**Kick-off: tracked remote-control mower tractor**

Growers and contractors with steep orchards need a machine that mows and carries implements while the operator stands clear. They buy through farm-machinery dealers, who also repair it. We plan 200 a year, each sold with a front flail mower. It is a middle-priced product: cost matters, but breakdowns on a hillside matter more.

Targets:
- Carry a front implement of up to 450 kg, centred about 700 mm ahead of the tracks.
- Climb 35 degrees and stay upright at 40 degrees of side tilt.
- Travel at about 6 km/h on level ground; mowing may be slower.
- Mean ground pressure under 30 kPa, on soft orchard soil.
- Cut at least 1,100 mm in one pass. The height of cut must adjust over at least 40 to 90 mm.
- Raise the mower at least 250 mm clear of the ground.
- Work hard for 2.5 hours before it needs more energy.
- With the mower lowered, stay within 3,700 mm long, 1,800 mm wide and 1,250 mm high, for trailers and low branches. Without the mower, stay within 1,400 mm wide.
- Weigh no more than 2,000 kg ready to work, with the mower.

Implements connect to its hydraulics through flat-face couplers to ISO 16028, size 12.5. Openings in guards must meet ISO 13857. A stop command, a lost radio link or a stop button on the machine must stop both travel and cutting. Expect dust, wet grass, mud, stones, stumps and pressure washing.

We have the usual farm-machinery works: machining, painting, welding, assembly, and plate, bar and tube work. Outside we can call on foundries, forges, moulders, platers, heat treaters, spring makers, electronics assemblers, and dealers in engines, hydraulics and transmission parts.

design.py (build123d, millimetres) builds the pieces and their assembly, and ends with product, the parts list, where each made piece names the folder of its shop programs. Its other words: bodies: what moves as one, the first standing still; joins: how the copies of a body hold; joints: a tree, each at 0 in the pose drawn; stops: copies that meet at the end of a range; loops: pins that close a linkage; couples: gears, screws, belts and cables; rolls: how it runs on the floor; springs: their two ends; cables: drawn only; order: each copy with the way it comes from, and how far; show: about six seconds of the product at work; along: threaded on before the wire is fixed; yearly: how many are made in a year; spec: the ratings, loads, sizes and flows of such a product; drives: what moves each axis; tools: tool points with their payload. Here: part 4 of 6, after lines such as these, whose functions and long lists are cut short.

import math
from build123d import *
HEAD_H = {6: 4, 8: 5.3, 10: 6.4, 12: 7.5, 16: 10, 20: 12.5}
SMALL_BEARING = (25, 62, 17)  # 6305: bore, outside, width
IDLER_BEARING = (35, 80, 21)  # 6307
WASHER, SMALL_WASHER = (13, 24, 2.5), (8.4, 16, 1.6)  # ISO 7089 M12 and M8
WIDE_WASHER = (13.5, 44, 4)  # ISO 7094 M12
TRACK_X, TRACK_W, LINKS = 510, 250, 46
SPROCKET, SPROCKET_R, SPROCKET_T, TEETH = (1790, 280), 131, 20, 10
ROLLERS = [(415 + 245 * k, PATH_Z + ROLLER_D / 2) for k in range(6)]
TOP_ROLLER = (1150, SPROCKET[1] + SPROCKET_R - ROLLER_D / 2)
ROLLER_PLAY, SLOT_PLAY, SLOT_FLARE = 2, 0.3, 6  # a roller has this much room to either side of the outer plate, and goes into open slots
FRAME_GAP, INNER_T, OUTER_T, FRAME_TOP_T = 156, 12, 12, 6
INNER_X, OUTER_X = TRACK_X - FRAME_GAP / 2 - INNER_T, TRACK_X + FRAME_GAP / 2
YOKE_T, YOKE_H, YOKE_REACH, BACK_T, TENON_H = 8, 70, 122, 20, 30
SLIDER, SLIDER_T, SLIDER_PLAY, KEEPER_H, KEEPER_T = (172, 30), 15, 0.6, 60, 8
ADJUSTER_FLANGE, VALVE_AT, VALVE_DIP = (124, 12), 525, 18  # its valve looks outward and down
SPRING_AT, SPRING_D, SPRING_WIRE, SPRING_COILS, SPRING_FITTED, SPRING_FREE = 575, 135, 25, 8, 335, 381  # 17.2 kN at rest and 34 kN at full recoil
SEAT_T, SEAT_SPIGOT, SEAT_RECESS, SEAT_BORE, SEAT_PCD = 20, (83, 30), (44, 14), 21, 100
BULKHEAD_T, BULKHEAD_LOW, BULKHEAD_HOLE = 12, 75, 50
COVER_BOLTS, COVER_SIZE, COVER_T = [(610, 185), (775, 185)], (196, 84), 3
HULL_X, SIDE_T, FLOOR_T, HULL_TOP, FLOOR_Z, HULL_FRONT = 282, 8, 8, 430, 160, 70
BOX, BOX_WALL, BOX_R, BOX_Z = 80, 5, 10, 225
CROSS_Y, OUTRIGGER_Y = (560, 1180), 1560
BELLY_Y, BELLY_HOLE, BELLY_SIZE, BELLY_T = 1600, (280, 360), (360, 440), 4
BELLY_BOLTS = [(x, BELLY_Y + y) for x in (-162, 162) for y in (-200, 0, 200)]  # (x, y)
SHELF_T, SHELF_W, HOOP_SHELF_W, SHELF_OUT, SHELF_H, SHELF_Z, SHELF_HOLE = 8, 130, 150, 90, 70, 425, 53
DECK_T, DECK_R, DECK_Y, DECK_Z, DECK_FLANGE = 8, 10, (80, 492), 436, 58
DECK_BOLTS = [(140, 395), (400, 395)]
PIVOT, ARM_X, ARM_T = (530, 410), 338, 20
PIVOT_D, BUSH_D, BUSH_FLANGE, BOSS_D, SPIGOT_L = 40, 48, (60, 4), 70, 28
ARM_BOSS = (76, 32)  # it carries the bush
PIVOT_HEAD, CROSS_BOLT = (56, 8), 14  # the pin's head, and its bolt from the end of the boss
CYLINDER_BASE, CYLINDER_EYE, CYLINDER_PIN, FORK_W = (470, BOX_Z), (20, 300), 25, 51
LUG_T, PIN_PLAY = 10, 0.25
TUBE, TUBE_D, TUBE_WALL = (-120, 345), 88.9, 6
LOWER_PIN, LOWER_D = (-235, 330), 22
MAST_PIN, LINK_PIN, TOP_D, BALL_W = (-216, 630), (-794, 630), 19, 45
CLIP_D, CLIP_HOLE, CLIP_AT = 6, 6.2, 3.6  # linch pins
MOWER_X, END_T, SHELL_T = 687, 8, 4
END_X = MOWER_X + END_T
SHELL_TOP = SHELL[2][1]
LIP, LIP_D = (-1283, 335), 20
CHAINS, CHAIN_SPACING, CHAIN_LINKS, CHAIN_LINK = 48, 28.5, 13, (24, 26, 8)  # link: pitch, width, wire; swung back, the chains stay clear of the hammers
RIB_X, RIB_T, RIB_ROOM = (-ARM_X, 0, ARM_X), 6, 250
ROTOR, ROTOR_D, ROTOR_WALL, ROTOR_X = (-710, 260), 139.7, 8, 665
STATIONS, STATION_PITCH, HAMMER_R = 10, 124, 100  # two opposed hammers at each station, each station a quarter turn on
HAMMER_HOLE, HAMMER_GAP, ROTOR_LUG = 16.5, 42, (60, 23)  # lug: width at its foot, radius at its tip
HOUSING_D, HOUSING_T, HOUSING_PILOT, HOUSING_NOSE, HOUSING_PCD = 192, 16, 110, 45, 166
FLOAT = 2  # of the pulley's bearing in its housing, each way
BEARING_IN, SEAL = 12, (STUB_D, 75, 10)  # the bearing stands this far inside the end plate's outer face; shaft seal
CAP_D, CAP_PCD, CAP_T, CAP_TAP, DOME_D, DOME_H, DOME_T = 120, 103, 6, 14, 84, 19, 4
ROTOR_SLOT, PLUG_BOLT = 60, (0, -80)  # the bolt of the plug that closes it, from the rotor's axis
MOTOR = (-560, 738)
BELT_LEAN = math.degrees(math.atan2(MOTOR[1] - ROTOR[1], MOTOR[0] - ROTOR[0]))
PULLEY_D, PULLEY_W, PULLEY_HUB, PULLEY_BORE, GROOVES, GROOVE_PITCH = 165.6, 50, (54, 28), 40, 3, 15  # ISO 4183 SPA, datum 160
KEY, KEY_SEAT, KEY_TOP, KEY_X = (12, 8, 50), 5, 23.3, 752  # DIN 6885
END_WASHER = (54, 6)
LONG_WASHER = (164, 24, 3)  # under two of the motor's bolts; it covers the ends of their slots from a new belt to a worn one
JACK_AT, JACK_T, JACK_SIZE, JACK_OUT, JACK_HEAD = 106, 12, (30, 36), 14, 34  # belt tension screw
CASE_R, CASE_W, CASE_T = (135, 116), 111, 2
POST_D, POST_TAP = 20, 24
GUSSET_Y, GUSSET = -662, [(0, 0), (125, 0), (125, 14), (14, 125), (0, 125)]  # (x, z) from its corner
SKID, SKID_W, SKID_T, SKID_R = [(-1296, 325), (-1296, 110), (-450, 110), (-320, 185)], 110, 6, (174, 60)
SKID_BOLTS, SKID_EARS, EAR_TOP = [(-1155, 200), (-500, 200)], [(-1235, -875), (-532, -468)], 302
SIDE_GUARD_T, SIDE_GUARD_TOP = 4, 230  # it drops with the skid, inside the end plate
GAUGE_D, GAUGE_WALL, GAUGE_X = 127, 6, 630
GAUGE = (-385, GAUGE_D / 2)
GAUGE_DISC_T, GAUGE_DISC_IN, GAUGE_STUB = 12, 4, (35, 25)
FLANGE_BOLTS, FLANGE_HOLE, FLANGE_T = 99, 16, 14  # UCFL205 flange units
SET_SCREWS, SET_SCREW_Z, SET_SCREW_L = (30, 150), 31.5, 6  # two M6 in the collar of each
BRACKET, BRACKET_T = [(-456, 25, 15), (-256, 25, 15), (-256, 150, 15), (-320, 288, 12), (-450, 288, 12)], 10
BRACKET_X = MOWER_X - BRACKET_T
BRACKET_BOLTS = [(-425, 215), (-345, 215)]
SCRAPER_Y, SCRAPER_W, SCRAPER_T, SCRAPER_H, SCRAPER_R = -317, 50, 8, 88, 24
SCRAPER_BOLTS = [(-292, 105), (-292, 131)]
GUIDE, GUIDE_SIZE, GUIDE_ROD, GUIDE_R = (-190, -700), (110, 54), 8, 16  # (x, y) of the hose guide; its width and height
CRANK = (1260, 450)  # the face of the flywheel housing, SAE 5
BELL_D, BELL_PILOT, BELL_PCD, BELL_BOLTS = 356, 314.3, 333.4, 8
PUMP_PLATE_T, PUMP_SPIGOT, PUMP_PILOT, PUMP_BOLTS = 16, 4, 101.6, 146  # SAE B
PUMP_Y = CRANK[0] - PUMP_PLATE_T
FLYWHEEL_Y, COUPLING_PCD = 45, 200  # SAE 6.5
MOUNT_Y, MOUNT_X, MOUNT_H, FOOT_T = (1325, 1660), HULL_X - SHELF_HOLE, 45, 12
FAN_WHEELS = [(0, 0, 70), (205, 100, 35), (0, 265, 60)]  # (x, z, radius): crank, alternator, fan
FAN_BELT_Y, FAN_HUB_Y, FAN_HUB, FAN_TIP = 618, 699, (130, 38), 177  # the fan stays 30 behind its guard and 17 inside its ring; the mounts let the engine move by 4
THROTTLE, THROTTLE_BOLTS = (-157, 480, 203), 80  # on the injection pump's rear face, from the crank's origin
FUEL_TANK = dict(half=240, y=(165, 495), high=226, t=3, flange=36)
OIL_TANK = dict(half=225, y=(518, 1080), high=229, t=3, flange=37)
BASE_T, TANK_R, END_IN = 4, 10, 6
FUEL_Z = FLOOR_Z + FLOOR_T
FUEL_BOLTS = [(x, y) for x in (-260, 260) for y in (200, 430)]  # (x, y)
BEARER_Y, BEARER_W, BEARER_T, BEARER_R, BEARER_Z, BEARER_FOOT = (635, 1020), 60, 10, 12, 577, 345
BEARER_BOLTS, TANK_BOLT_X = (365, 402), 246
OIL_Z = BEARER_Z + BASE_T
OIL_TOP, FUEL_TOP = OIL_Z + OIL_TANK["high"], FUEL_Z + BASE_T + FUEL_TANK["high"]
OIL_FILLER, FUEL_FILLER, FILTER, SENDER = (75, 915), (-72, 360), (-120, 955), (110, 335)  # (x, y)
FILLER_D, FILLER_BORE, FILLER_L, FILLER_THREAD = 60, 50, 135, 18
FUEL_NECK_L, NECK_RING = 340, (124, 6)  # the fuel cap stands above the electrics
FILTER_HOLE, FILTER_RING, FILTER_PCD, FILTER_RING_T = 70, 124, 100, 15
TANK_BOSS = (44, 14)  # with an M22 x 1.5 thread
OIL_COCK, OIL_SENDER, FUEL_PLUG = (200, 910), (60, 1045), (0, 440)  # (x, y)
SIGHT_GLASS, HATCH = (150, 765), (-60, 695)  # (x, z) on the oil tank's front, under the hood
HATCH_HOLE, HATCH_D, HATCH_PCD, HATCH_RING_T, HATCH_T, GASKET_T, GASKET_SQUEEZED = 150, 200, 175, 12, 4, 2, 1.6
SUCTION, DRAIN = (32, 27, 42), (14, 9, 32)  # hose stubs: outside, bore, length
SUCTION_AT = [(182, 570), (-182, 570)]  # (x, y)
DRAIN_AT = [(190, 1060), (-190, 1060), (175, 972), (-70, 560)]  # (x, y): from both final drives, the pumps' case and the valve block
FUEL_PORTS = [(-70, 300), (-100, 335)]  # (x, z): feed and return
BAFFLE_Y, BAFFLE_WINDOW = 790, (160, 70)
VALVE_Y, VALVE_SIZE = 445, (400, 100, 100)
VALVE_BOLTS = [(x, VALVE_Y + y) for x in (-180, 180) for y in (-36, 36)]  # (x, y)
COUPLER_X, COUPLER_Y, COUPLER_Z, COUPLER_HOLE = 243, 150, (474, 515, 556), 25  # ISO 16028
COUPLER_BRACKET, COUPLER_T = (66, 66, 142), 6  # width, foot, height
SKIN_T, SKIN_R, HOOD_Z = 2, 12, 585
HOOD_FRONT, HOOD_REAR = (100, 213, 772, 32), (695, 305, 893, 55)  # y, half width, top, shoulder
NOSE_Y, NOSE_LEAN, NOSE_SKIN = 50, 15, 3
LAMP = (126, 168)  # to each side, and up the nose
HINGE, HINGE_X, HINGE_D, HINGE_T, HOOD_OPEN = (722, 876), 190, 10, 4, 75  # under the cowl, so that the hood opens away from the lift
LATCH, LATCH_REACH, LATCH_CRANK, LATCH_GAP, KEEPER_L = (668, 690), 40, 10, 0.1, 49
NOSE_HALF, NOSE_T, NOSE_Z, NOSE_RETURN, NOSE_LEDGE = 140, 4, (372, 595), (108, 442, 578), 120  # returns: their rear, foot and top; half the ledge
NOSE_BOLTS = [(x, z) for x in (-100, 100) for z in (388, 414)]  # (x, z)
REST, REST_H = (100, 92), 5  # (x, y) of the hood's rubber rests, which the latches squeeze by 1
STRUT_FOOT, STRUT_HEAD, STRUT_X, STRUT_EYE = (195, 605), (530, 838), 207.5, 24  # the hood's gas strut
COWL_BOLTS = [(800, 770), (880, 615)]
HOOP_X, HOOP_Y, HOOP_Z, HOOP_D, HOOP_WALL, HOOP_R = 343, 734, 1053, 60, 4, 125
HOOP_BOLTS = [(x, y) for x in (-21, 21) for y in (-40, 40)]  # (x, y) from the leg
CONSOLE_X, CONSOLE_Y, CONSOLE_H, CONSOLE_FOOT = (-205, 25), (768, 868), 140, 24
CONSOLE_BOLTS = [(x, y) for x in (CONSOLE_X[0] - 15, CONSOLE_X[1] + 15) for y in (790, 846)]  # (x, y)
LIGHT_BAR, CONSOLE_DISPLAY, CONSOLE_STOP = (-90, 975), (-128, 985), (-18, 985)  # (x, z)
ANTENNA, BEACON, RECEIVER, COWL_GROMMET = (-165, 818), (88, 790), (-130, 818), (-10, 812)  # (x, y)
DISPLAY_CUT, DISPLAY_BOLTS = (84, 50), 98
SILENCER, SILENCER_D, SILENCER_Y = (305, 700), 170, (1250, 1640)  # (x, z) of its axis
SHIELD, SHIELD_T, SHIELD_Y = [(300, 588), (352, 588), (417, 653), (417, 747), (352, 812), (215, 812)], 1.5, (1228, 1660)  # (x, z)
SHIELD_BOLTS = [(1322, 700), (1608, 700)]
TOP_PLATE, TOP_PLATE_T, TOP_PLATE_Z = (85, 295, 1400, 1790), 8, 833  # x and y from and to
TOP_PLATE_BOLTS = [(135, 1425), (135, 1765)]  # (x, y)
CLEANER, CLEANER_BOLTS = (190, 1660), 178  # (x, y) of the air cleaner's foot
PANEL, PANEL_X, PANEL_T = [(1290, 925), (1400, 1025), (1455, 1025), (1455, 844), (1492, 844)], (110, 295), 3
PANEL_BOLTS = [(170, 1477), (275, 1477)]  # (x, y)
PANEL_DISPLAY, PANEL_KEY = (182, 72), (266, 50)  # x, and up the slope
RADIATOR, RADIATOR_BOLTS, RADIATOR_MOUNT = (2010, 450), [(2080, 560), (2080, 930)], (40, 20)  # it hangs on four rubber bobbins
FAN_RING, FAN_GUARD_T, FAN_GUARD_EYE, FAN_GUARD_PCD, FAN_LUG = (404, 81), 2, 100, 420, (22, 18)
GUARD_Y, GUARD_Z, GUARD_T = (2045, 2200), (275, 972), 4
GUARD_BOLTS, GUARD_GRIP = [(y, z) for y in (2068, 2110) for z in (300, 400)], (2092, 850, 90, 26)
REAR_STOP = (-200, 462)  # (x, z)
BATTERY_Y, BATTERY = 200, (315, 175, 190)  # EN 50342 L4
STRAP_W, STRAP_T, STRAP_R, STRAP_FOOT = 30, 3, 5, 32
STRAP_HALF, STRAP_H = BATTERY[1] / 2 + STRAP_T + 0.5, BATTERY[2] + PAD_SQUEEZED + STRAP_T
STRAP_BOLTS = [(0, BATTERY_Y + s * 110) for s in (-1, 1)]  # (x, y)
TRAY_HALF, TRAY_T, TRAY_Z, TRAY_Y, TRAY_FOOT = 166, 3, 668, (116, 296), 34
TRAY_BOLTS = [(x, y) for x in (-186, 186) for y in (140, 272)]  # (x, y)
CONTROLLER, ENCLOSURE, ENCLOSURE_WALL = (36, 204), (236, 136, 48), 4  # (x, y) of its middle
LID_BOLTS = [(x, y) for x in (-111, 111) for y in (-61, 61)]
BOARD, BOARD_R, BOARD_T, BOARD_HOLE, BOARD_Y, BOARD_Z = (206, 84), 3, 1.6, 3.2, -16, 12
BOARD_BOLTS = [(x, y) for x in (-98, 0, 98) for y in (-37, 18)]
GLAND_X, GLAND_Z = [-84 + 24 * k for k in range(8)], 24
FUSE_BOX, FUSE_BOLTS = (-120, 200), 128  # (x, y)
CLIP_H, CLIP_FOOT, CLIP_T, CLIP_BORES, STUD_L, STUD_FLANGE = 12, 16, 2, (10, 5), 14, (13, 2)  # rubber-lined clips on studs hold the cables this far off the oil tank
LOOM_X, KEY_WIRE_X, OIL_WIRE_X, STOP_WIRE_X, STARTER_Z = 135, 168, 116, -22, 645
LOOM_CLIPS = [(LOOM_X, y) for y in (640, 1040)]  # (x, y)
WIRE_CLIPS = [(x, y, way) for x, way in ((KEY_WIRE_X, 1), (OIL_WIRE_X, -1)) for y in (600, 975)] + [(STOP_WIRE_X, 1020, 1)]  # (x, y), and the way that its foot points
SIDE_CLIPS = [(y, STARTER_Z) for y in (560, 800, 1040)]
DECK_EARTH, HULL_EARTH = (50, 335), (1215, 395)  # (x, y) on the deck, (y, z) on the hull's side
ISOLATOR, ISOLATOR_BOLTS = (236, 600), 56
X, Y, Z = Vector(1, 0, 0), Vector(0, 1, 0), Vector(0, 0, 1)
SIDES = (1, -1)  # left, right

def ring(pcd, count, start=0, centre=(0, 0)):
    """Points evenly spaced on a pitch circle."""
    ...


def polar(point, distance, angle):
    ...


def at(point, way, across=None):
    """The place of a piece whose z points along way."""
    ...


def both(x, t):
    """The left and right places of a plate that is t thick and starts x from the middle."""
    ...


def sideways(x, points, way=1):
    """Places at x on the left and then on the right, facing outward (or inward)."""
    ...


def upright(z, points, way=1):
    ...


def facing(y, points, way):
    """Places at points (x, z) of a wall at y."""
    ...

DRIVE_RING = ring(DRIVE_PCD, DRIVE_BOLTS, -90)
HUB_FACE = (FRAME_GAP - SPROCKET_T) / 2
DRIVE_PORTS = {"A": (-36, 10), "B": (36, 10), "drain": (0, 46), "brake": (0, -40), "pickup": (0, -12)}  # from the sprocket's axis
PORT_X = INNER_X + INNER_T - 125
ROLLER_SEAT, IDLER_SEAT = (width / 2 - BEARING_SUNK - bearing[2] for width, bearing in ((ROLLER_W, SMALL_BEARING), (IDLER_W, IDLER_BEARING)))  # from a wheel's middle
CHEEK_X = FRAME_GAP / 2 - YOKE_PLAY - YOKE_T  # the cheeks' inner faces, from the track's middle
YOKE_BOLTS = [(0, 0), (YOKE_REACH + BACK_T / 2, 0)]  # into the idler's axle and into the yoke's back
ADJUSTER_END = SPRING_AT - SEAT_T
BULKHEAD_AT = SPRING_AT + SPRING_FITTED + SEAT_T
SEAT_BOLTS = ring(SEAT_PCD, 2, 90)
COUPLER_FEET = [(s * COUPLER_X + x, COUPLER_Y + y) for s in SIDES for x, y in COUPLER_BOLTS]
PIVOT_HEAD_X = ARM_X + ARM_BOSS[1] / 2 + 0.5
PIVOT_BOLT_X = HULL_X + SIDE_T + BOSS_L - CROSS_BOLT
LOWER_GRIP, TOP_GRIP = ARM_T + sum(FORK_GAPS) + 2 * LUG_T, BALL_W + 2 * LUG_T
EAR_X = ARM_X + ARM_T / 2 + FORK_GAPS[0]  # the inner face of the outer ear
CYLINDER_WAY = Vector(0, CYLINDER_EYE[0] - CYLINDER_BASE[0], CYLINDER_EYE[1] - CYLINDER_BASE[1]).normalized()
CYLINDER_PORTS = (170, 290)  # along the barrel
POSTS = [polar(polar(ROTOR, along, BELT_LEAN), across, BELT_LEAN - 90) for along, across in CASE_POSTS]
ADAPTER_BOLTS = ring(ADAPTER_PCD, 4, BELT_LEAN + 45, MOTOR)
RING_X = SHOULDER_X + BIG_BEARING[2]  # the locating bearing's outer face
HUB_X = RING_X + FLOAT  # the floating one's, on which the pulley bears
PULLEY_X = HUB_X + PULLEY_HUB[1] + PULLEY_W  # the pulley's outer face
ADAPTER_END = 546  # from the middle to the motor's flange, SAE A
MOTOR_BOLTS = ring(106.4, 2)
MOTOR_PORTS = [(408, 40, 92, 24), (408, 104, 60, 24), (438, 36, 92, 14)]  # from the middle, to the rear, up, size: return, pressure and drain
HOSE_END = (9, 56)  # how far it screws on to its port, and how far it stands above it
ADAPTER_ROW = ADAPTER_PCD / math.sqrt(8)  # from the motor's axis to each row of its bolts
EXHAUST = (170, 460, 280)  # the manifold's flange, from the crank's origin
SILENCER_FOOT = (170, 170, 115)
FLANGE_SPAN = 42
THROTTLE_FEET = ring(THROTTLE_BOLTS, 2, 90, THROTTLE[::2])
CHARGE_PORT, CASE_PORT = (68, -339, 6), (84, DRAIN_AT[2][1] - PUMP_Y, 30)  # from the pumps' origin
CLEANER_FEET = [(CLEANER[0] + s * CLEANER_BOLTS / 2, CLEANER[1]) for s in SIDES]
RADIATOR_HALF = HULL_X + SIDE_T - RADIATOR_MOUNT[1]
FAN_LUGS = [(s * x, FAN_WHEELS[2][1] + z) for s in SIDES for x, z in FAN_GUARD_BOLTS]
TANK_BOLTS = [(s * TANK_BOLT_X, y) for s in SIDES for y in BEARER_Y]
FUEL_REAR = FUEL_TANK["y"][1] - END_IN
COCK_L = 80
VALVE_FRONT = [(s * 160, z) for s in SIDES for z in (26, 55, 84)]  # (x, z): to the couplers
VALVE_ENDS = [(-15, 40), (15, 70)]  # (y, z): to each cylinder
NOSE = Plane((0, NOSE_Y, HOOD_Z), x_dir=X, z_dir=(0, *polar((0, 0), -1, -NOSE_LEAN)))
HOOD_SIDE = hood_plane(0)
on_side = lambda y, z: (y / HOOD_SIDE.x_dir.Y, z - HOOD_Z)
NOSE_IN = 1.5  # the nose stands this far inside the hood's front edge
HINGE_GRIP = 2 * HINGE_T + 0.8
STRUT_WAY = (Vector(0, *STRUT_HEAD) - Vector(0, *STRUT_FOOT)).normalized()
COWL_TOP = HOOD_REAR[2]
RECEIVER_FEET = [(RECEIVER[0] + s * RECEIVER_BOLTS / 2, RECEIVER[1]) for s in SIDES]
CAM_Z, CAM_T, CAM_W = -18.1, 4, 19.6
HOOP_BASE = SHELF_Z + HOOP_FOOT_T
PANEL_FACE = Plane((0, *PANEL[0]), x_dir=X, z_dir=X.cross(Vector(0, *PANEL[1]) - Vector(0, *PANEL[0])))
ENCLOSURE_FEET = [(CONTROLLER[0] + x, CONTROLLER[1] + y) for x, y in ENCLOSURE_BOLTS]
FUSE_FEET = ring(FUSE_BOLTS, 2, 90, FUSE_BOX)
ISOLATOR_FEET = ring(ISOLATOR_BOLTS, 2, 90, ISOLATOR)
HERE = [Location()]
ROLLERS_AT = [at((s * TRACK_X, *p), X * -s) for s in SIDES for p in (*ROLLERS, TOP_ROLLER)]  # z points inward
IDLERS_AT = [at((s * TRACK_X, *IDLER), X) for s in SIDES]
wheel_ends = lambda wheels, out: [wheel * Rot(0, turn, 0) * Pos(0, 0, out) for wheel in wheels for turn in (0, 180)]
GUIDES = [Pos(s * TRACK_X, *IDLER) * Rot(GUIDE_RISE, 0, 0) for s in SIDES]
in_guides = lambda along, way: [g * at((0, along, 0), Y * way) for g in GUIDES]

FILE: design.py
beside_guides = lambda x: [g * Pos(e * x, 0, 0) for g in GUIDES for e in SIDES]
yoke_bolts = lambda k: [g * at((e * (CHEEK_X + YOKE_T + SLIDER_T + KEEPER_T), *YOKE_BOLTS[k]), X * e) for g in GUIDES for e in SIDES]
ADJUSTERS = [g * at((0, 0, 0), Y, (X * s).rotate(Axis.Y, s * VALVE_DIP)) for g, s in zip(GUIDES, SIDES)]
DRIVES = [at((s * (INNER_X + INNER_T), *SPROCKET), X * s, Y * s) for s in SIDES]
drive_ring = lambda z, way: [d * at((*p, z), Z * way) for d in DRIVES for p in DRIVE_RING]
CYLINDERS = [at((s * ARM_X, *CYLINDER_BASE), CYLINDER_WAY, X) for s in SIDES]
HAMMERS = [Pos((k - (STATIONS - 1) / 2) * STATION_PITCH, *ROTOR) * Rot(90 * (k % 2) + turn, 0, 0) for k in range(STATIONS) for turn in (0, 180)]
HOSE_ENDS = [Pos(-x, MOTOR[0] + y, MOTOR[1] + up) * Rot(0, 0, 30) for x, y, up, _ in MOTOR_PORTS]
ROTOR_ENDS = [at((0, *ROTOR), X * s) for s in SIDES]
HOUSINGS = [at((s * END_X, *ROTOR), X * s, Y * s) for s in SIDES]
ROTOR_BEARINGS = [h * Pos(0, 0, out - BEARING_IN) for h, out in zip(HOUSINGS, (0, FLOAT))]
BELT_SHAFTS = [at((0, *p), -X) for p in (ROTOR, MOTOR)]
JACK = at((-MOWER_X, *polar(MOTOR, -JACK_AT, BELT_LEAN)), (0, *polar((0, 0), -1, BELT_LEAN)), X)
GAUGE_ENDS = [at((0, *GAUGE), X * s) for s in SIDES]
ENGINE = Pos(0, *CRANK)
FLYWHEEL = at((0, CRANK[0] + FLYWHEEL_Y, CRANK[1]), -Y)
MOUNTS = [(s * MOUNT_X, y) for s in SIDES for y in MOUNT_Y]
HOOP_FEET = [(s * HOOP_X + x, HOOP_Y + y) for s in SIDES for x, y in HOOP_BOLTS]
FAN_GUARD_Y = RADIATOR[0] - FAN_RING[1]
FUEL_FLOOR = FUEL_Z + BASE_T
OIL_FRONT = OIL_TANK["y"][0] + END_IN - OIL_TANK["t"] / 2
HATCH_AT = facing(OIL_FRONT, [HATCH], -1)[0]
BOSSES = [Pos(*SENDER, FUEL_TOP), *upright(FUEL_Z, [FUEL_PLUG], -1), Pos(*OIL_SENDER, OIL_TOP), *upright(BEARER_Z, [OIL_COCK], -1), *facing(OIL_FRONT, [SIGHT_GLASS], -1)]
in_boss = lambda k: [BOSSES[k] * Pos(0, 0, TANK_BOSS[1])]
BIG_CLIPS = upright(OIL_TOP, LOOM_CLIPS) + [at((-OIL_TANK["half"], *p), -X, Z) for p in SIDE_CLIPS]
SMALL_CLIPS = [at((x, y, OIL_TOP), Z, X * way) for x, y, way in WIRE_CLIPS]
NOSE_FACE = NOSE.offset(-NOSE_IN).location
LAMPS = [NOSE_FACE * Pos(s * LAMP[0], LAMP[1]) for s in SIDES]
LATCH_AT, SIDE_OUT = HOOD_SIDE.from_local_coords(on_side(*LATCH)), HOOD_SIDE.z_dir
PULL = (LATCH_AT - Vector(0, *HINGE)).cross(X).normalized()  # the way that a latch moves as the hood lifts
mirrored = lambda v, s: Vector(s * v.X, v.Y, v.Z)
LATCHES = [at(mirrored(LATCH_AT, s), mirrored(SIDE_OUT, s), mirrored(PULL - SIDE_OUT * SIDE_OUT.dot(PULL), s)) for s in SIDES]
KEEPER = tuple((LATCHES[0] * Pos(LATCH_REACH, 0, CAM_Z - LATCH_CRANK)).position + PULL * (POST_D / 2 + LATCH_GAP))[1:]
CONSOLE_FRONT_Y, CONSOLE_REAR_Y = CONSOLE_Y[0] + 4, CONSOLE_Y[1] - 4
DISPLAYS = [PANEL_FACE.location * Pos(*PANEL_DISPLAY), *facing(CONSOLE_REAR_Y, [CONSOLE_DISPLAY], 1)]
STOPS = facing(CONSOLE_REAR_Y, [CONSOLE_STOP], 1) + facing(GUARD_Y[1], [REAR_STOP], 1)
KEY_SWITCH = PANEL_FACE.location * Pos(*PANEL_KEY)
LIGHT = facing(CONSOLE_FRONT_Y, [LIGHT_BAR], -1)[0]
AERIAL, FLASHER = Pos(*ANTENNA, COWL_TOP + CONSOLE_H), Pos(*BEACON, COWL_TOP)
behind = lambda place, t: place * at((0, 0, -t), -Z)
STRUT = [at((STRUT_X, *STRUT_FOOT), STRUT_WAY, X)]
STRUT_GAP = HINGE_T / 2 + 0.5
HINGE_PINS = sideways(HINGE_X + HINGE_T, [HINGE]) + [at((STRUT_X + HINGE_T / 2, *STRUT_HEAD), X), at((STRUT_X - HINGE_T / 2, *STRUT_FOOT), -X)]
COWL_NUTS = upright(COWL_TOP - SKIN_T, CONSOLE_BOLTS + RECEIVER_FEET, -1)
BOX_AT = Pos(*CONTROLLER, TRAY_Z)
PINS = {"Cylinder pin": (FORK_W, [at((s * (ARM_X + e * FORK_W / 2), *p), X * s * e, Y) for s in SIDES for p, e in ((CYLINDER_BASE, -1), (CYLINDER_EYE, 1))]),
        "Lower pin": (LOWER_GRIP, sideways(EAR_X + LUG_T, [LOWER_PIN])),
        "Top pin": (TOP_GRIP, [at((TOP_GRIP / 2, *p), X) for p in (MAST_PIN, LINK_PIN)])}
through_end = lambda name: [at((p * Pos(0, 0, -PINS[name][0] - CLIP_AT)).position, Z, -Plane(p).z_dir) for p in PINS[name][1]]
LINK_ENDS = [at((0, *MAST_PIN), -Y), at((0, *LINK_PIN), Y)]

PLACES = {
    "Hull floor": HERE,
    "Hull side": both(HULL_X, SIDE_T),
    "Tie tube": [Pos(0, *PIVOT)],
    "Pivot boss": sideways(HULL_X + SIDE_T, [PIVOT]),
    "Cross member": [Pos(0, y, BOX_Z) for y in CROSS_Y],
    "Outrigger": [Pos(s * (INNER_X + HULL_X + SIDE_T) / 2, OUTRIGGER_Y, BOX_Z) for s in SIDES],
    "Cylinder lug": both(ARM_X - FORK_W / 2, LUG_T) + both(ARM_X + FORK_W / 2 - LUG_T, LUG_T),
    "Engine shelf": [Pos(s * HULL_X, y, SHELF_Z) * Rot(0, 0, 90 + 90 * s) for s in SIDES for y in MOUNT_Y],
    "Hoop shelf": [Pos(s * (HULL_X + SIDE_T), HOOP_Y, SHELF_Z) * Rot(0, 0, 90 - 90 * s) for s in SIDES],
    "Drive tube": [Pos(s * (INNER_X + HULL_X + SIDE_T) / 2, *SPROCKET) for s in SIDES],
    "Inner plate": both(INNER_X, INNER_T),
    "Frame top": GUIDES,
    "Bulkhead": GUIDES,
    "Frame bridge": [Pos(s * TRACK_X, 0, 0) for s in SIDES],
    "Outer plate": both(OUTER_X, OUTER_T),
    "Belly plate": [Pos(0, 0, FLOOR_Z - BELLY_T)],
    "Belly bolt": upright(FLOOR_Z - BELLY_T, BELLY_BOLTS, -1),
    "Deck": HERE,
    "Deck bolt": sideways(HULL_X + SIDE_T, DECK_BOLTS),

    "Track": [Pos(s * TRACK_X, 0, 0) for s in SIDES],
    "Drive case": DRIVES,
    "Drive hub": DRIVES,
    "Sprocket": [d * Pos(0, 0, HUB_FACE) for d in DRIVES],
    "Sprocket screw": drive_ring(HUB_FACE + SPROCKET_T, 1),
    "Drive screw": drive_ring(-INNER_T, -1),
    "Roller": ROLLERS_AT,
    "Roller axle": ROLLERS_AT,
    "Wheel inner ring": wheel_ends(ROLLERS_AT, ROLLER_SEAT),
    "Wheel outer ring": wheel_ends(ROLLERS_AT, ROLLER_SEAT),
    "Dust cap": wheel_ends(ROLLERS_AT, ROLLER_SEAT + SMALL_BEARING[2])[::2],
    "Necked cap": wheel_ends(ROLLERS_AT, ROLLER_SEAT + SMALL_BEARING[2])[1::2],
    "Axle washer": sideways(OUTER_X + OUTER_T + ROLLER_PLAY, [*ROLLERS, TOP_ROLLER]) + sideways(INNER_X, [*ROLLERS, TOP_ROLLER], -1),
    "Axle bolt": sideways(OUTER_X + OUTER_T + ROLLER_PLAY + WIDE_WASHER[2], [*ROLLERS, TOP_ROLLER]) + sideways(INNER_X - WIDE_WASHER[2], [*ROLLERS, TOP_ROLLER], -1),
    "Idler": IDLERS_AT,
    "Idler axle": IDLERS_AT,
    "Idler inner ring": wheel_ends(IDLERS_AT, IDLER_SEAT),
    "Idler outer ring": wheel_ends(IDLERS_AT, IDLER_SEAT),
    "Idler cap": wheel_ends(IDLERS_AT, IDLER_SEAT + IDLER_BEARING[2]),
    "Yoke back": GUIDES,
    "Yoke cheek": beside_guides(CHEEK_X + YOKE_T / 2),
    "Slider": beside_guides(CHEEK_X + YOKE_T + SLIDER_T / 2),
    "Slider keeper": beside_guides(CHEEK_X + YOKE_T + SLIDER_T + KEEPER_T / 2),
    "Idler bolt": yoke_bolts(0),
    "Slider bolt": yoke_bolts(1),
    "Yoke bolt": in_guides(YOKE_REACH, -1),
    "Adjuster barrel": ADJUSTERS,
    "Adjuster rod": ADJUSTERS,
    "Front seat": [a * Pos(0, 0, SPRING_AT) for a in ADJUSTERS],
    "Spring seat": in_guides(SPRING_AT + SPRING_FITTED, -1),
    "Seat bolt": [a * at((*p, ADJUSTER_END - ADJUSTER_FLANGE[1]), -Z) for a in ADJUSTERS for p in SEAT_BOLTS] + [b * Pos(*p) for b in in_guides(BULKHEAD_AT + BULKHEAD_T, 1) for p in SEAT_BOLTS],
    "Recoil spring": in_guides(SPRING_AT, 1),
    "Tension rod": [a * at((0, 0, ADJUSTER_END + SEAT_RECESS[1]), -Z, X) for a in ADJUSTERS],
    "Stop nut": in_guides(BULKHEAD_AT - SEAT_RECESS[1], 1),
    "Tensioner cover": both(OUTER_X + OUTER_T, COVER_T),
    "Cover bolt": sideways(OUTER_X + OUTER_T + COVER_T, COVER_BOLTS),

    "Lift arm": both(ARM_X - ARM_T / 2, ARM_T),
    "Lift tube": [Pos(0, *TUBE)],
    "Mast plate": both(BALL_W / 2, LUG_T),
    "Arm boss": sideways(ARM_X - ARM_BOSS[1] / 2, [PIVOT]),
    "Pivot bush": sideways(ARM_X - ARM_BOSS[1] / 2, [PIVOT]),
    "Pivot pin": sideways(PIVOT_HEAD_X, [PIVOT]),
    "Grease nipple": sideways(PIVOT_HEAD_X + PIVOT_HEAD[1], [PIVOT]),
    "Pivot bolt": upright(PIVOT[1] + BOSS_D / 2, [(s * PIVOT_BOLT_X, PIVOT[0]) for s in SIDES]),
    "Pivot nut": upright(PIVOT[1] - BOSS_D / 2, [(s * PIVOT_BOLT_X, PIVOT[0]) for s in SIDES], -1),
    "Cylinder barrel": CYLINDERS,
    "Cylinder rod": CYLINDERS,
    **{name: places for name, (_, places) in PINS.items()},
    "Cylinder linch pin": through_end("Cylinder pin"),
    "Lower linch pin": through_end("Lower pin"),
    "Top linch pin": through_end("Top pin"),
    "Rear link end": LINK_ENDS[:1],
    "Front link end": LINK_ENDS[1:],
    "Link barrel": LINK_ENDS[:1],
    "Link nut": [LINK_ENDS[0] * at((0, 0, 85), -Z)],

    "Mower shell": HERE,
    "Shell rib": [Pos(x, 0, 0) for x in RIB_X],
    "Lip bar": [Pos(0, *LIP)],
    "Chain": [Pos((k - (CHAINS - 1) / 2) * CHAIN_SPACING, LIP[0], LIP[1] - LIP_D / 2) for k in range(CHAINS)],

    "Left end plate": [Pos(MOWER_X, 0, 0)],
    "Right end plate": [Pos(-END_X, 0, 0)],
    "Motor gusset": [Pos(-MOWER_X, GUSSET_Y, SHELL_TOP)],
    "Jack lug": [JACK],
    "Jack screw": [JACK * Pos(JACK_OUT, 0, JACK_HEAD)],
    "Jack nut": [JACK * Pos(JACK_OUT, 0, JACK_T)],
    "Hitch ear": both(EAR_X + LUG_T - LOWER_GRIP, LUG_T),
    "Left flared ear": [Pos(EAR_X, 0, 0)],
    "Right flared ear": [Pos(-EAR_X, 0, 0)],
    "Hitch seat": [Pos(s * ARM_X, 0, 0) for s in SIDES],
    "Link ear": both(BALL_W / 2, LUG_T),
    "Hose guide": [Pos(*GUIDE, SHELL_TOP - SHELL_T) * Rot(0, 0, 90)],
    "Skid": both(END_X, SKID_W),
    "Front skid ear": both(END_X, SKID_T),
    "Rear skid ear": both(END_X, SKID_T),
    "Skid bolt": sideways(END_X + SKID_T, SKID_BOLTS),
    "Side guard": both(MOWER_X - SIDE_GUARD_T, SIDE_GUARD_T),
    "Skid nut": sideways(MOWER_X - SIDE_GUARD_T, SKID_BOLTS, -1),

    "Rotor tube": [Pos(0, *ROTOR)],
    "Rotor disc": ROTOR_ENDS,
    "Idle stub": ROTOR_ENDS[:1],
    "Drive stub": ROTOR_ENDS[1:],
    "Rotor lug": [h * Pos(s * (HAMMER_GAP + LUG_T) / 2, 0, 0) for h in HAMMERS for s in SIDES],
    "Hammer": [h * Pos(0, HAMMER_R, 0) * Rot(0, 180, 0) for h in HAMMERS],
    "Hammer bolt": [h * at((HAMMER_GAP / 2 + LUG_T, HAMMER_R, 0), X, Z) for h in HAMMERS],
    "Hammer nut": [h * at((-HAMMER_GAP / 2 - LUG_T, HAMMER_R, 0), -X, Z) for h in HAMMERS],
    "Bearing housing": HOUSINGS,
    "Slot plug": HOUSINGS,
    "Plug washer": [h * Pos(*PLUG_BOLT, HOUSING_T) for h in HOUSINGS],
    "Plug bolt": [h * Pos(*PLUG_BOLT, HOUSING_T + SMALL_WASHER[2]) for h in HOUSINGS],
    "Housing bolt": sideways(END_X + HOUSING_T, ring(HOUSING_PCD, 4, 45, ROTOR)),
    "Housing nut": sideways(MOWER_X, ring(HOUSING_PCD, 4, 45, ROTOR), -1),
    "Shaft seal": [h * Pos(0, 0, -BEARING_IN - SEAL[2] - 2) for h in HOUSINGS],
    "Rotor inner ring": ROTOR_BEARINGS,
    "Rotor outer ring": ROTOR_BEARINGS,
    "Bearing cover": [HOUSINGS[0] * Pos(0, 0, HOUSING_T)],
    "Bearing ring": [HOUSINGS[1] * Pos(0, 0, HOUSING_T)],
    "Bearing screw": sideways(END_X + HOUSING_T + CAP_T, ring(CAP_PCD, 4, 0, ROTOR)),
    "End washer": [ROTOR_ENDS[0] * Pos(0, 0, RING_X)] + [shaft * Pos(0, 0, PULLEY_X) for shaft in BELT_SHAFTS],
    "End bolt": [ROTOR_ENDS[0] * Pos(0, 0, RING_X + END_WASHER[1])] + [shaft * Pos(0, 0, PULLEY_X + END_WASHER[1]) for shaft in BELT_SHAFTS],
    "Key": [shaft * Pos(PULLEY_BORE / 2 - KEY_SEAT, 0, KEY_X) for shaft in BELT_SHAFTS],
    "Pulley": [shaft * Pos(0, 0, HUB_X) for shaft in BELT_SHAFTS],
    "Belt": [Pos(-HUB_X, 0, 0)],
    "Adapter": BELT_SHAFTS[1:],
    "Adapter shaft": BELT_SHAFTS[1:],
    "Adapter washer": [at((-END_X, *polar(MOTOR, s * ADAPTER_ROW, BELT_LEAN + 90)), -X, Vector(0, *polar((0, 0), 1, BELT_LEAN))) for s in SIDES],
    "Adapter bolt": [at((-END_X - LONG_WASHER[2], *p), -X) for p in ADAPTER_BOLTS],
    "Motor case": BELT_SHAFTS[1:],
    "Hose end": HOSE_ENDS[:2],
    "Drain hose end": HOSE_ENDS[2:],
    "Motor shaft": BELT_SHAFTS[1:],
    "Motor screw": [BELT_SHAFTS[1] * at((*p, ADAPTER_END - 12), -Z) for p in MOTOR_BOLTS],
    "Case wrap": [Pos(-END_X - CASE_W, 0, 0)],
    "Case face": [Pos(-END_X - CASE_W - CASE_T, 0, 0)],
    "Case post": [at((-END_X, *p), -X) for p in POSTS],
    "Post bolt": [at((-MOWER_X, *p), X) for p in POSTS],
    "Case bolt": [at((-END_X - CASE_W - CASE_T, *p), -X) for p in POSTS],

    "Gauge tube": [Pos(0, *GAUGE)],
    "Gauge disc": [end * Pos(0, 0, GAUGE_X - GAUGE_DISC_IN - GAUGE_DISC_T) for end in GAUGE_ENDS],
    "Gauge stub": GAUGE_ENDS,
    "Flange housing": sideways(BRACKET_X, [GAUGE], -1),
    "Flange insert": sideways(BRACKET_X, [GAUGE], -1),
    "Set screw": [unit * at((*polar((0, 0), GAUGE_STUB[1] / 2 + SET_SCREW_L, a), SET_SCREW_Z), (*polar((0, 0), 1, a), 0), Z) for unit in sideways(BRACKET_X, [GAUGE], -1) for a in SET_SCREWS],
    "Flange bolt": sideways(MOWER_X, ring(FLANGE_BOLTS, 2, 0, GAUGE)),
    "Flange washer": sideways(BRACKET_X - FLANGE_T, ring(FLANGE_BOLTS, 2, 0, GAUGE), -1),
    "Flange nut": sideways(BRACKET_X - FLANGE_T - WASHER[2], ring(FLANGE_BOLTS, 2, 0, GAUGE), -1),
    "Gauge bracket": both(BRACKET_X, BRACKET_T),
    "Bracket bolt": sideways(END_X, BRACKET_BOLTS),
    "Bracket nut": sideways(BRACKET_X, BRACKET_BOLTS, -1),
    "Scraper": HERE,
    "Scraper bolt": sideways(BRACKET_X - SCRAPER_T, SCRAPER_BOLTS, -1),

    "Engine": [ENGINE],
    "Crankshaft": [at((0, *CRANK), Y)],
    "Alternator pulley": [at((FAN_WHEELS[1][0], CRANK[0], CRANK[1] + FAN_WHEELS[1][1]), Y)],
    "Fan": [at((0, CRANK[0], CRANK[1] + FAN_WHEELS[2][1]), Y)],
    "Fan belt": [ENGINE * Pos(0, FAN_BELT_Y, 0)],
    "Belt guard": [ENGINE],
    "Throttle actuator": [ENGINE * at(THROTTLE, Y)],
    "Throttle screw": facing(CRANK[0] + THROTTLE[1] + 8, [(x, CRANK[1] + z) for x, z in THROTTLE_FEET], 1),
    "Engine mount": upright(SHELF_Z, MOUNTS),
    "Mount nut": upright(SHELF_Z - SHELF_T, MOUNTS, -1) + upright(SHELF_Z + MOUNT_H + FOOT_T, MOUNTS),
    "Coupling": [FLYWHEEL],
    "Coupling screw": [FLYWHEEL * Pos(*p, 12) for p in ring(COUPLING_PCD, 6)],
    "Pump plate": [at((0, PUMP_Y, CRANK[1]), Y)],
    "Plate bolt": facing(PUMP_Y, ring(BELL_PCD, BELL_BOLTS, 22.5, (0, CRANK[1])), -1),
    "Pump case": [Pos(0, PUMP_Y, CRANK[1])],
    "Pump shaft": [Pos(0, PUMP_Y, CRANK[1])],
    "Pump bolt": facing(PUMP_Y - 16, ring(PUMP_BOLTS, 2, 0, (0, CRANK[1])), -1),
    "Silencer": [Pos(SILENCER[0], 0, SILENCER[1])],
    "Silencer bolt": [ENGINE * at(Vector(p) + Vector(10, s * y, s * z), X) for p, y, z in ((EXHAUST, 0, FLANGE_SPAN), (SILENCER_FOOT, 24, 0)) for s in SIDES],
    "Heat shield": HERE,
    "Shield front": [Pos(0, SHIELD_Y[0], 0)],
    "Shield bolt": sideways(SHIELD[2][0], SHIELD_BOLTS)[:2],
    "Engine top plate": [Pos(0, 0, TOP_PLATE_Z)],
    "Top plate bolt": upright(TOP_PLATE_Z + TOP_PLATE_T, TOP_PLATE_BOLTS),
    "Air cleaner": [Pos(*CLEANER, TOP_PLATE_Z + TOP_PLATE_T)],
    "Cleaner bolt": upright(TOP_PLATE_Z + TOP_PLATE_T + 6, CLEANER_FEET),
    "Instrument panel": HERE,
    "Panel bolt": upright(PANEL[-1][1], PANEL_BOLTS),
    "Radiator": [Pos(0, *RADIATOR)],
    "Radiator mount": sideways(RADIATOR_HALF, RADIATOR_BOLTS),
    "Fan guard": [at((0, FAN_GUARD_Y, CRANK[1] + FAN_WHEELS[2][1]), -Y, X * s) for s in SIDES],
    "Fan guard bolt": facing(FAN_GUARD_Y - FAN_GUARD_T, [(x, RADIATOR[1] + z) for x, z in FAN_LUGS], -1),
    "Rear guard": HERE,
    "Radiator bolt": sideways(HULL_X + SIDE_T + GUARD_T, RADIATOR_BOLTS),
    "Guard bolt": sideways(HULL_X + SIDE_T + GUARD_T, GUARD_BOLTS),
    "Guard nut": sideways(HULL_X, GUARD_BOLTS, -1),

    "Fuel tank base": [Pos(0, 0, FUEL_Z)],
    "Fuel tank shell": [Pos(0, 0, FUEL_FLOOR)],
    "Fuel tank front": [Pos(0, FUEL_TANK["y"][0] + END_IN, FUEL_FLOOR)],
    "Fuel tank rear": [Pos(0, FUEL_REAR, FUEL_FLOOR)],
    "Fuel tank bolt": upright(FUEL_FLOOR, FUEL_BOLTS),
    "Dip tube": HERE,
    "Tank boss": BOSSES,
    "Fuel sender": in_boss(0),
    "Drain plug": in_boss(1),
    "Oil sender": in_boss(2),
    "Drain cock": in_boss(3),
    "Sight glass": in_boss(4),
    "Oil tank base": [Pos(0, 0, BEARER_Z)],
    "Oil tank shell": [Pos(0, 0, OIL_Z)],
    "Oil tank front": [Pos(0, OIL_TANK["y"][0] + END_IN, OIL_Z)],
    "Oil tank end": [Pos(0, OIL_TANK["y"][1] - END_IN, OIL_Z)],
    "Hatch ring": [HATCH_AT],
    "Hatch gasket": [HATCH_AT * Pos(0, 0, HATCH_RING_T)],
    "Hatch cover": [HATCH_AT * Pos(0, 0, HATCH_RING_T + GASKET_SQUEEZED)],
    "Hatch bolt": [HATCH_AT * Pos(*p, HATCH_RING_T + GASKET_SQUEEZED + HATCH_T) for p in ring(HATCH_PCD, 6)],
    "Strainer": upright(OIL_Z, SUCTION_AT),
    "Oil baffle": [Pos(0, BAFFLE_Y, OIL_Z)],
    "Oil tank bolt": upright(OIL_Z, TANK_BOLTS),
    "Filler neck": [Pos(*OIL_FILLER, OIL_TOP)],
    "Neck ring": [Pos(*FUEL_FILLER, FUEL_TOP)],
    "Fuel neck": [Pos(*FUEL_FILLER, FUEL_TOP + NECK_RING[1])],
    "Filler cap": [Pos(*OIL_FILLER, OIL_TOP + FILLER_L), Pos(*FUEL_FILLER, FUEL_TOP + NECK_RING[1] + FUEL_NECK_L)],
    "Cable clip": BIG_CLIPS,
    "Wire clip": SMALL_CLIPS,
    "Clip stud": [clip * Pos(CLIP_FOOT, 0, 0) for clip in BIG_CLIPS + SMALL_CLIPS],
    "Clip nut": [clip * Pos(CLIP_FOOT, 0, STUD_FLANGE[1] + CLIP_T) for clip in BIG_CLIPS + SMALL_CLIPS],
    "Suction stub": upright(BEARER_Z, SUCTION_AT, -1),
    "Hose stub": upright(BEARER_Z, DRAIN_AT, -1) + facing(FUEL_REAR + FUEL_TANK["t"] / 2, FUEL_PORTS, 1) + upright(FUEL_Z, [OIL_COCK]),
    "Filter ring": [Pos(*FILTER, OIL_TOP)],
    "Return filter": [Pos(*FILTER, OIL_TOP + FILTER_RING_T)],
    "Filter screw": upright(OIL_TOP + FILTER_RING_T + 8, ring(FILTER_PCD, 2, 0, FILTER)),
    "Tank bearer": [Pos(0, y, 0) for y in BEARER_Y],
    "Bearer bolt": sideways(HULL_X + SIDE_T, [(y, z) for y in BEARER_Y for z in BEARER_BOLTS]),
    "Cowl post": sideways(OIL_TANK["half"], COWL_BOLTS),
    "Latch keeper": sideways(OIL_TANK["half"], [KEEPER]),
    "Hinge post": both(HINGE_X - HINGE_T - 0.5, HINGE_T),
    "Valve block": [Pos(0, VALVE_Y, DECK_Z)],
    "Valve screw": upright(DECK_Z + VALVE_SIZE[2], VALVE_BOLTS),
    "Coupler bracket": [Pos(s * COUPLER_X, COUPLER_Y, DECK_Z) for s in SIDES],
    "Coupler bolt": upright(DECK_Z + COUPLER_T, COUPLER_FEET),
    "Hose coupler": facing(COUPLER_Y, [(s * COUPLER_X, z) for s in SIDES for z in COUPLER_Z], -1),
    "Coupler nut": facing(COUPLER_Y + COUPLER_T, [(s * COUPLER_X, z) for s in SIDES for z in COUPLER_Z], 1),

    "Hood": HERE,
    "Hood nose": [NOSE_FACE],
    "Hood sill": HERE,
    "Hinge lug": both(HINGE_X, HINGE_T),
    "Strut lug": [Pos(STRUT_X - STRUT_GAP - HINGE_T, 0, 0)],
    "Strut post": [Pos(STRUT_X + STRUT_GAP, 0, 0)],
    "Strut rod": STRUT,
    "Strut barrel": STRUT,
    "Hinge pin": HINGE_PINS,
    "Hinge clip": [at((pin * Pos(0, 0, -HINGE_GRIP)).position, -Plane(pin).z_dir, Z * way) for pin, way in zip(HINGE_PINS, (-1, -1, 1, 1))],
    "Latch body": LATCHES,
    "Latch cam": LATCHES,
    "Hood rest": upright(NOSE_Z[1], [(s * REST[0], REST[1]) for s in SIDES], -1),
    "Head lamp": LAMPS,
    "Lamp lens": LAMPS,
    "Nose panel": HERE,
    "Nose bolt": facing(HULL_FRONT - NOSE_T, NOSE_BOLTS, -1),
    "Cowl": HERE,
    "Cowl screw": sideways(HOOD_REAR[1], COWL_BOLTS),
    "Clinch nut": COWL_NUTS + upright(TRAY_Z - TRAY_T, ENCLOSURE_FEET + FUSE_FEET, -1) + [at((TRAY_T - TRAY_HALF, *p), X) for p in ISOLATOR_FEET],
    "Grommet": [Pos(*COWL_GROMMET, COWL_TOP)],
    "Hoop": [Pos(0, HOOP_Y, HOOP_BASE)],
    "Hoop foot": [Pos(s * HOOP_X, HOOP_Y, SHELF_Z) for s in SIDES],
    "Hoop bolt": upright(HOOP_BASE, HOOP_FEET),
    "Hoop nut": upright(SHELF_Z - SHELF_T, HOOP_FEET, -1),
    "Console": HERE,
    "Console front": [Pos(0, CONSOLE_FRONT_Y + SKIN_T, 0)],
    "Console rear": [Pos(0, CONSOLE_REAR_Y, 0)],
    "Console screw": upright(COWL_TOP + SKIN_T, CONSOLE_BOLTS),
    "Receiver": [Pos(*RECEIVER, COWL_TOP)],
    "Receiver screw": upright(COWL_TOP + 4, RECEIVER_FEET),
    "Light bar": [LIGHT],
    "Antenna": [AERIAL],
    "Beacon base": [FLASHER],
    "Beacon lens": [FLASHER],
    "Display": DISPLAYS,
    "Display screw": [d * Pos(*p, 6) for d in DISPLAYS for p in ring(DISPLAY_BOLTS, 2)],
    "Display nut": [behind(d * Pos(*p), t) for d, t in zip(DISPLAYS, (PANEL_T, SKIN_T)) for p in ring(DISPLAY_BOLTS, 2)],
    "Stop button": STOPS,
    "Key switch": [KEY_SWITCH],
    "Panel nut": [behind(p, NOSE_SKIN) for p in LAMPS] + [behind(p, SKIN_T) for p in (*LATCHES, LIGHT, AERIAL, FLASHER, STOPS[0])] + [behind(STOPS[1], GUARD_T), behind(KEY_SWITCH, PANEL_T)],

    "Battery": [Pos(0, BATTERY_Y, DECK_Z)],
    "Battery pad": upright(DECK_Z + STRAP_H - STRAP_T, [(0, BATTERY_Y)], -1) + [at((s * (TRAY_HALF - TRAY_T), BATTERY_Y, DECK_Z + 60), X * -s, Z) for s in SIDES],
    "Battery strap": [Pos(0, BATTERY_Y, DECK_Z)],
    "Strap bolt": upright(DECK_Z + STRAP_T, STRAP_BOLTS),
    "Earth bolt": upright(DECK_Z, [DECK_EARTH]) + [at((-HULL_X, *HULL_EARTH), X)],
    "Tray": HERE,
    "Tray bolt": upright(DECK_Z + TRAY_T, TRAY_BOLTS),
    "Enclosure": [BOX_AT],
    "Enclosure lid": [BOX_AT * Pos(0, 0, ENCLOSURE[2])],
    "Lid screw": [BOX_AT * Pos(*p, ENCLOSURE[2] + ENCLOSURE_WALL) for p in LID_BOLTS],
    "Gland": [BOX_AT * at((x, ENCLOSURE[1] / 2, GLAND_Z), Y) for x in GLAND_X],
    "Controller board": [BOX_AT * Pos(0, BOARD_Y, BOARD_Z)],
    "Board screw": [BOX_AT * Pos(x, BOARD_Y + y, BOARD_Z + BOARD_T) for x, y in BOARD_BOLTS],
    "Fuse box": [Pos(*FUSE_BOX, TRAY_Z)],
    "Isolator": [at((-TRAY_HALF, *ISOLATOR), -X)],
    "Tray screw": upright(TRAY_Z + 4, ENCLOSURE_FEET + FUSE_FEET) + [at((-TRAY_HALF - 5, *p), -X) for p in ISOLATOR_FEET],
}


def placed(name, piece):
    return [place * piece for place in PLACES[name]]


# Each run ends on its port or plug; the other swaged hose ends, hose clips, cable lugs and ties are not drawn
HOSE, RED, WIRE = "black rubber", "red plastic", "black plastic"
VALVE_NOSE, VALVE_BACK, VALVE_PLUG, COOLER_Y = VALVE_Y - 72, VALVE_Y + 66, VALVE_Y - 44, RADIATOR[0] - 40


def run(d, finish, *corners, bend=3.2):
    """A hose or cable along straight legs, bent at so many diameters; a body's name says what carries the corners after it."""
    body, points = "frame", []
    for corner in corners:
        if isinstance(corner, str):
            body = corner
        else:
            points.append((body, Vector(corner)))
    legs = [b[1] - a[1] for a, b in zip(points, points[1:])]
    wish = [0, *(bend * d * math.tan(math.radians(a.get_angle(b)) / 2) for a, b in zip(legs, legs[1:])), 0]
    room = [min(1, leg.length / (a + b)) if a + b else 1 for leg, a, b in zip(legs, wish, wish[1:])]
    cut = [w * min(a, b) for w, a, b in zip(wish, room[:1] + room, room + room[-1:])]
    through = []
    for k, leg in enumerate(legs):
        way = leg.normalized()
        ends = [(points[k][0], points[k][1] + way * cut[k]), (points[k + 1][0], points[k + 1][1] - way * cut[k + 1])]
        for body, p in ends[:2 if leg.length - cut[k] - cut[k + 1] > 4 else 1] if k + 1 < len(legs) else ends[leg.length - cut[k] <= 4:]:
            through.append([body, [round(v, 1) for v in p], [round(v, 3) for v in way]])
    return {"d": d, "finish": finish, "through": through}


def drive_lines(s):
    """Both sides of one track's closed loop, its case drain, its brake release and its speed pickup."""
    port = lambda name, x, y=None: (s * x, y or SPROCKET[0] + DRIVE_PORTS[name][0], SPROCKET[1] + DRIVE_PORTS[name][1])
    (x, y), z = DRAIN_AT[0], BEARER_Z - DRAIN[2]
    return [
        run(22, HOSE, (s * 104, 1000, 410), (s * 215, 1000, 410), (s * 215, 1105, 410), port("A", 215, 1235), port("A", 215), port("A", PORT_X)),
        run(22, HOSE, (s * 104, 1100, 410), (s * 178, 1100, 410), (s * 178, 1205, 410), port("B", 178, 1310), port("B", 178), port("B", PORT_X)),
        run(14, HOSE, port("drain", PORT_X), port("drain", 250), port("drain", 250, 1130), (s * 250, y, 440), (s * x, y, 490), (s * x, y, z)),
        run(12, HOSE, (s * 140, VALVE_BACK, 476), (s * 140, 910, 476), (s * 140, 925, 285), (s * 150, 1260, 285), port("brake", 150, 1400), port("brake", 150), port("brake", PORT_X)),
        run(6, WIRE, port("pickup", PORT_X), port("pickup", 128), port("pickup", 128, 1300), (s * 128, 1240, 276), (s * 82, 949, 276), (s * 82, 949, 540), (s * 14, 949, 540)),
    ]


def service_lines(s):
    """One side's suction hose, its three hoses to the couplers and two to the lift cylinder."""
    x, y = SUCTION_AT[0]
    barrel = f"{SIDE_NAME[s]} barrel"
    port = lambda along, up: (CYLINDERS[s < 0] * Pos(-s * 29, up, along)).position
    lines = [run(38, HOSE, (s * x, y, BEARER_Z - SUCTION[2]), (s * x, y, 420), (s * x, 844, 420), (s * 80, 844, 420))]
    for (x, low), z, d in zip(VALVE_FRONT, COUPLER_Z, (14, 24, 24)):
        lines.append(run(d, HOSE, (s * x, VALVE_NOSE, DECK_Z + low), (s * x, 340, DECK_Z + low), (s * COUPLER_X, 235, z), (s * COUPLER_X, COUPLER_Y + 26, z)))
    for (y, z), along, high in zip(VALVE_ENDS, CYLINDER_PORTS, (150, 200)):
        lines.append(run(14, HOSE, (s * 222, VALVE_Y + y, DECK_Z + z), (s * 309, VALVE_Y + y, DECK_Z + z), (s * 309, VALVE_Y + y - 60, DECK_Z + z), barrel, port(along, high), port(along, 43), bend=3.1))
    return lines


def mower_hose(k, d, lane, crown, *loop):
    """From a coupler, along the top link, through the guide, and in a free loop down into the motor."""
    z, (x, y, up, _) = COUPLER_Z[2 - k], MOTOR_PORTS[k]
    inward, top = -55 - 28 * k, SHELL_TOP + 20
    return run(d, HOSE, (-COUPLER_X, COUPLER_Y - 80, z), (-COUPLER_X, -40, z), "lift", (-170 - 28 * k, -210, 470), "mower", (inward, -400, 540), (inward, -540, top + 10), (inward, lane, top),
               (GUIDE[0] - 70, lane, top), *loop, (-x, MOTOR[0] + y, crown), (-x, MOTOR[0] + y, MOTOR[1] + up + HOSE_END[1]), bend=150 / d)


def gland(k, *corners):
    """From a plug on the controller's board, out through its gland."""
    x, z = CONTROLLER[0] + GLAND_X[k], TRAY_Z + GLAND_Z
    return (x, CONTROLLER[1] + BOARD_Y + BOARD[1] / 2 - 4, z - 5), (x, 240, z - 5), (x, 258, z), (x, corners[0], z), *corners[1:]


SIDE_NAME = {1: "left", -1: "right"}
OVER_TANK, BY_TANK = OIL_TOP + CLIP_H, -OIL_TANK["half"] - CLIP_H
pump = lambda port: Vector(0, PUMP_Y, CRANK[1]) + Vector(port)
lamp = lambda k, back, x=0: (LAMPS[k] * Pos(x, 0, -back)).position
panel = lambda p, back, x=0: PANEL_FACE.from_local_coords((p[0] + x, p[1], -back))
HOSES = [
    *[line for s in SIDES for line in drive_lines(s) + service_lines(s)],
    *[run(22, HOSE, (s * 24, 694, 476), (s * 24, VALVE_BACK, 476)) for s in SIDES],  # gear pumps to the valve block
    run(19, HOSE, pump(CASE_PORT), (*DRAIN_AT[2], pump(CASE_PORT).Z), (*DRAIN_AT[2], BEARER_Z - DRAIN[2])),  # the pumps' case drain
    run(12, HOSE, pump(CHARGE_PORT), (CHARGE_PORT[0], VALVE_BACK, DECK_Z + 20)),  # charge pressure, which releases the brakes
    run(12, HOSE, (DRAIN_AT[3][0], VALVE_BACK, DECK_Z + 20), (*DRAIN_AT[3], DECK_Z + 20), (*DRAIN_AT[3], BEARER_Z - DRAIN[2])),  # drain of the brakes and the mower's motor
    run(26, HOSE, (-118, VALVE_BACK, 508), (-118, 1100, 508), (-150, 1230, 620), (-250, 1380, 620), (-250, COOLER_Y, 620)),  # return to the cooler
    run(26, HOSE, (-250, COOLER_Y, 780), (-250, 1320, 780), (-120, 1160, 857), (-120, 1035, 857)),  # cooler to the filter
    mower_hose(0, 24, GUIDE[1] - 30, 1020, (-440, -790, 620), (-490, -790, 900), (-410, -670, 1100)),
    mower_hose(1, 24, GUIDE[1], 1080, (-385, -715, 690), (-390, -700, 970)),
    mower_hose(2, 14, GUIDE[1] + 28, 1000, (-490, -745, 620), (-525, -750, 890), (-445, -650, 1080)),
    run(44, HOSE, (-128, 1710, 935), (-128, COOLER_Y, 935)),  # water to the radiator
    run(44, HOSE, (-215, COOLER_Y, 510), (-215, 1805, 510)),  # and back
    run(56, HOSE, (90, 1540, 935), (-85, 1540, 935)),  # air
    run(14, HOSE, (*OIL_COCK, BEARER_Z - TANK_BOSS[1] - COCK_L), (*OIL_COCK, FUEL_Z + DRAIN[2])),  # the oil drains through the floor
    run(13, HOSE, (-70, 522.5, 300), (-70, 1000, 300), (-76, 1200, 300), (-76, 1200, 665), (-170, 1320, 665), (-170, 1370, 665)),  # fuel feed
    run(13, HOSE, (-100, 522.5, 335), (-100, 1176, 335), (-100, 1176, 700), (-170, 1320, 700), (-170, 1370, 700)),  # fuel return
]
WIRES = [
    run(10, RED, (-125, 284, 611), (-125, 345, 611), (-192, 345, 589), (-192, 274, 589)),  # battery to isolator
    run(10, RED, (-192, 274, 611), (-192, 310, 611), (BY_TANK, 420, STARTER_Z), (BY_TANK, 1100, STARTER_Z), (-236, 1200, 570), (-236, 1372, 570)),  # isolator to starter
    run(6, RED, (-192, 268, 617), (-192, 268, 660), (-174, 310, 697), (-142, 310, 697), (-142, 256, 697)),  # isolator to fuse box
    run(10, WIRE, (125, 284, 611), (125, 335, 611), (*DECK_EARTH, 530), (*DECK_EARTH, DECK_Z + HEAD_H[8])),  # battery to hull
    run(10, WIRE, (-210, 1372, 570), (-210, 1270, 570), (-232, 1215, 470), (-232, *HULL_EARTH), (HEAD_H[8] - HULL_X, *HULL_EARTH)),  # starter to hull
    run(6, WIRE, (114, 284, 618), (114, 308, 640), (-116, 308, 640), (-116, 308, 688), (-116, 256, 688)),  # battery to the fuse box's earth bar
    run(8, WIRE, *gland(0, 330, (-101, 330, 692), (-101, 256, 692))),  # supply
    run(5, WIRE, *gland(1, 488, (-100, 488, OVER_TANK), (-100, HINGE[0], OVER_TANK), (-100, *HINGE), (-128, *HINGE), "hood", (-140, *HINGE), (-168, *HINGE), (-168, HINGE[0], 826), (-168, 672, 826),
                        (-168, 620, 862), (-126, 190, 772), lamp(1, 46), lamp(1, 16))),  # head lamps: it twists along the hinge, and follows the swan neck
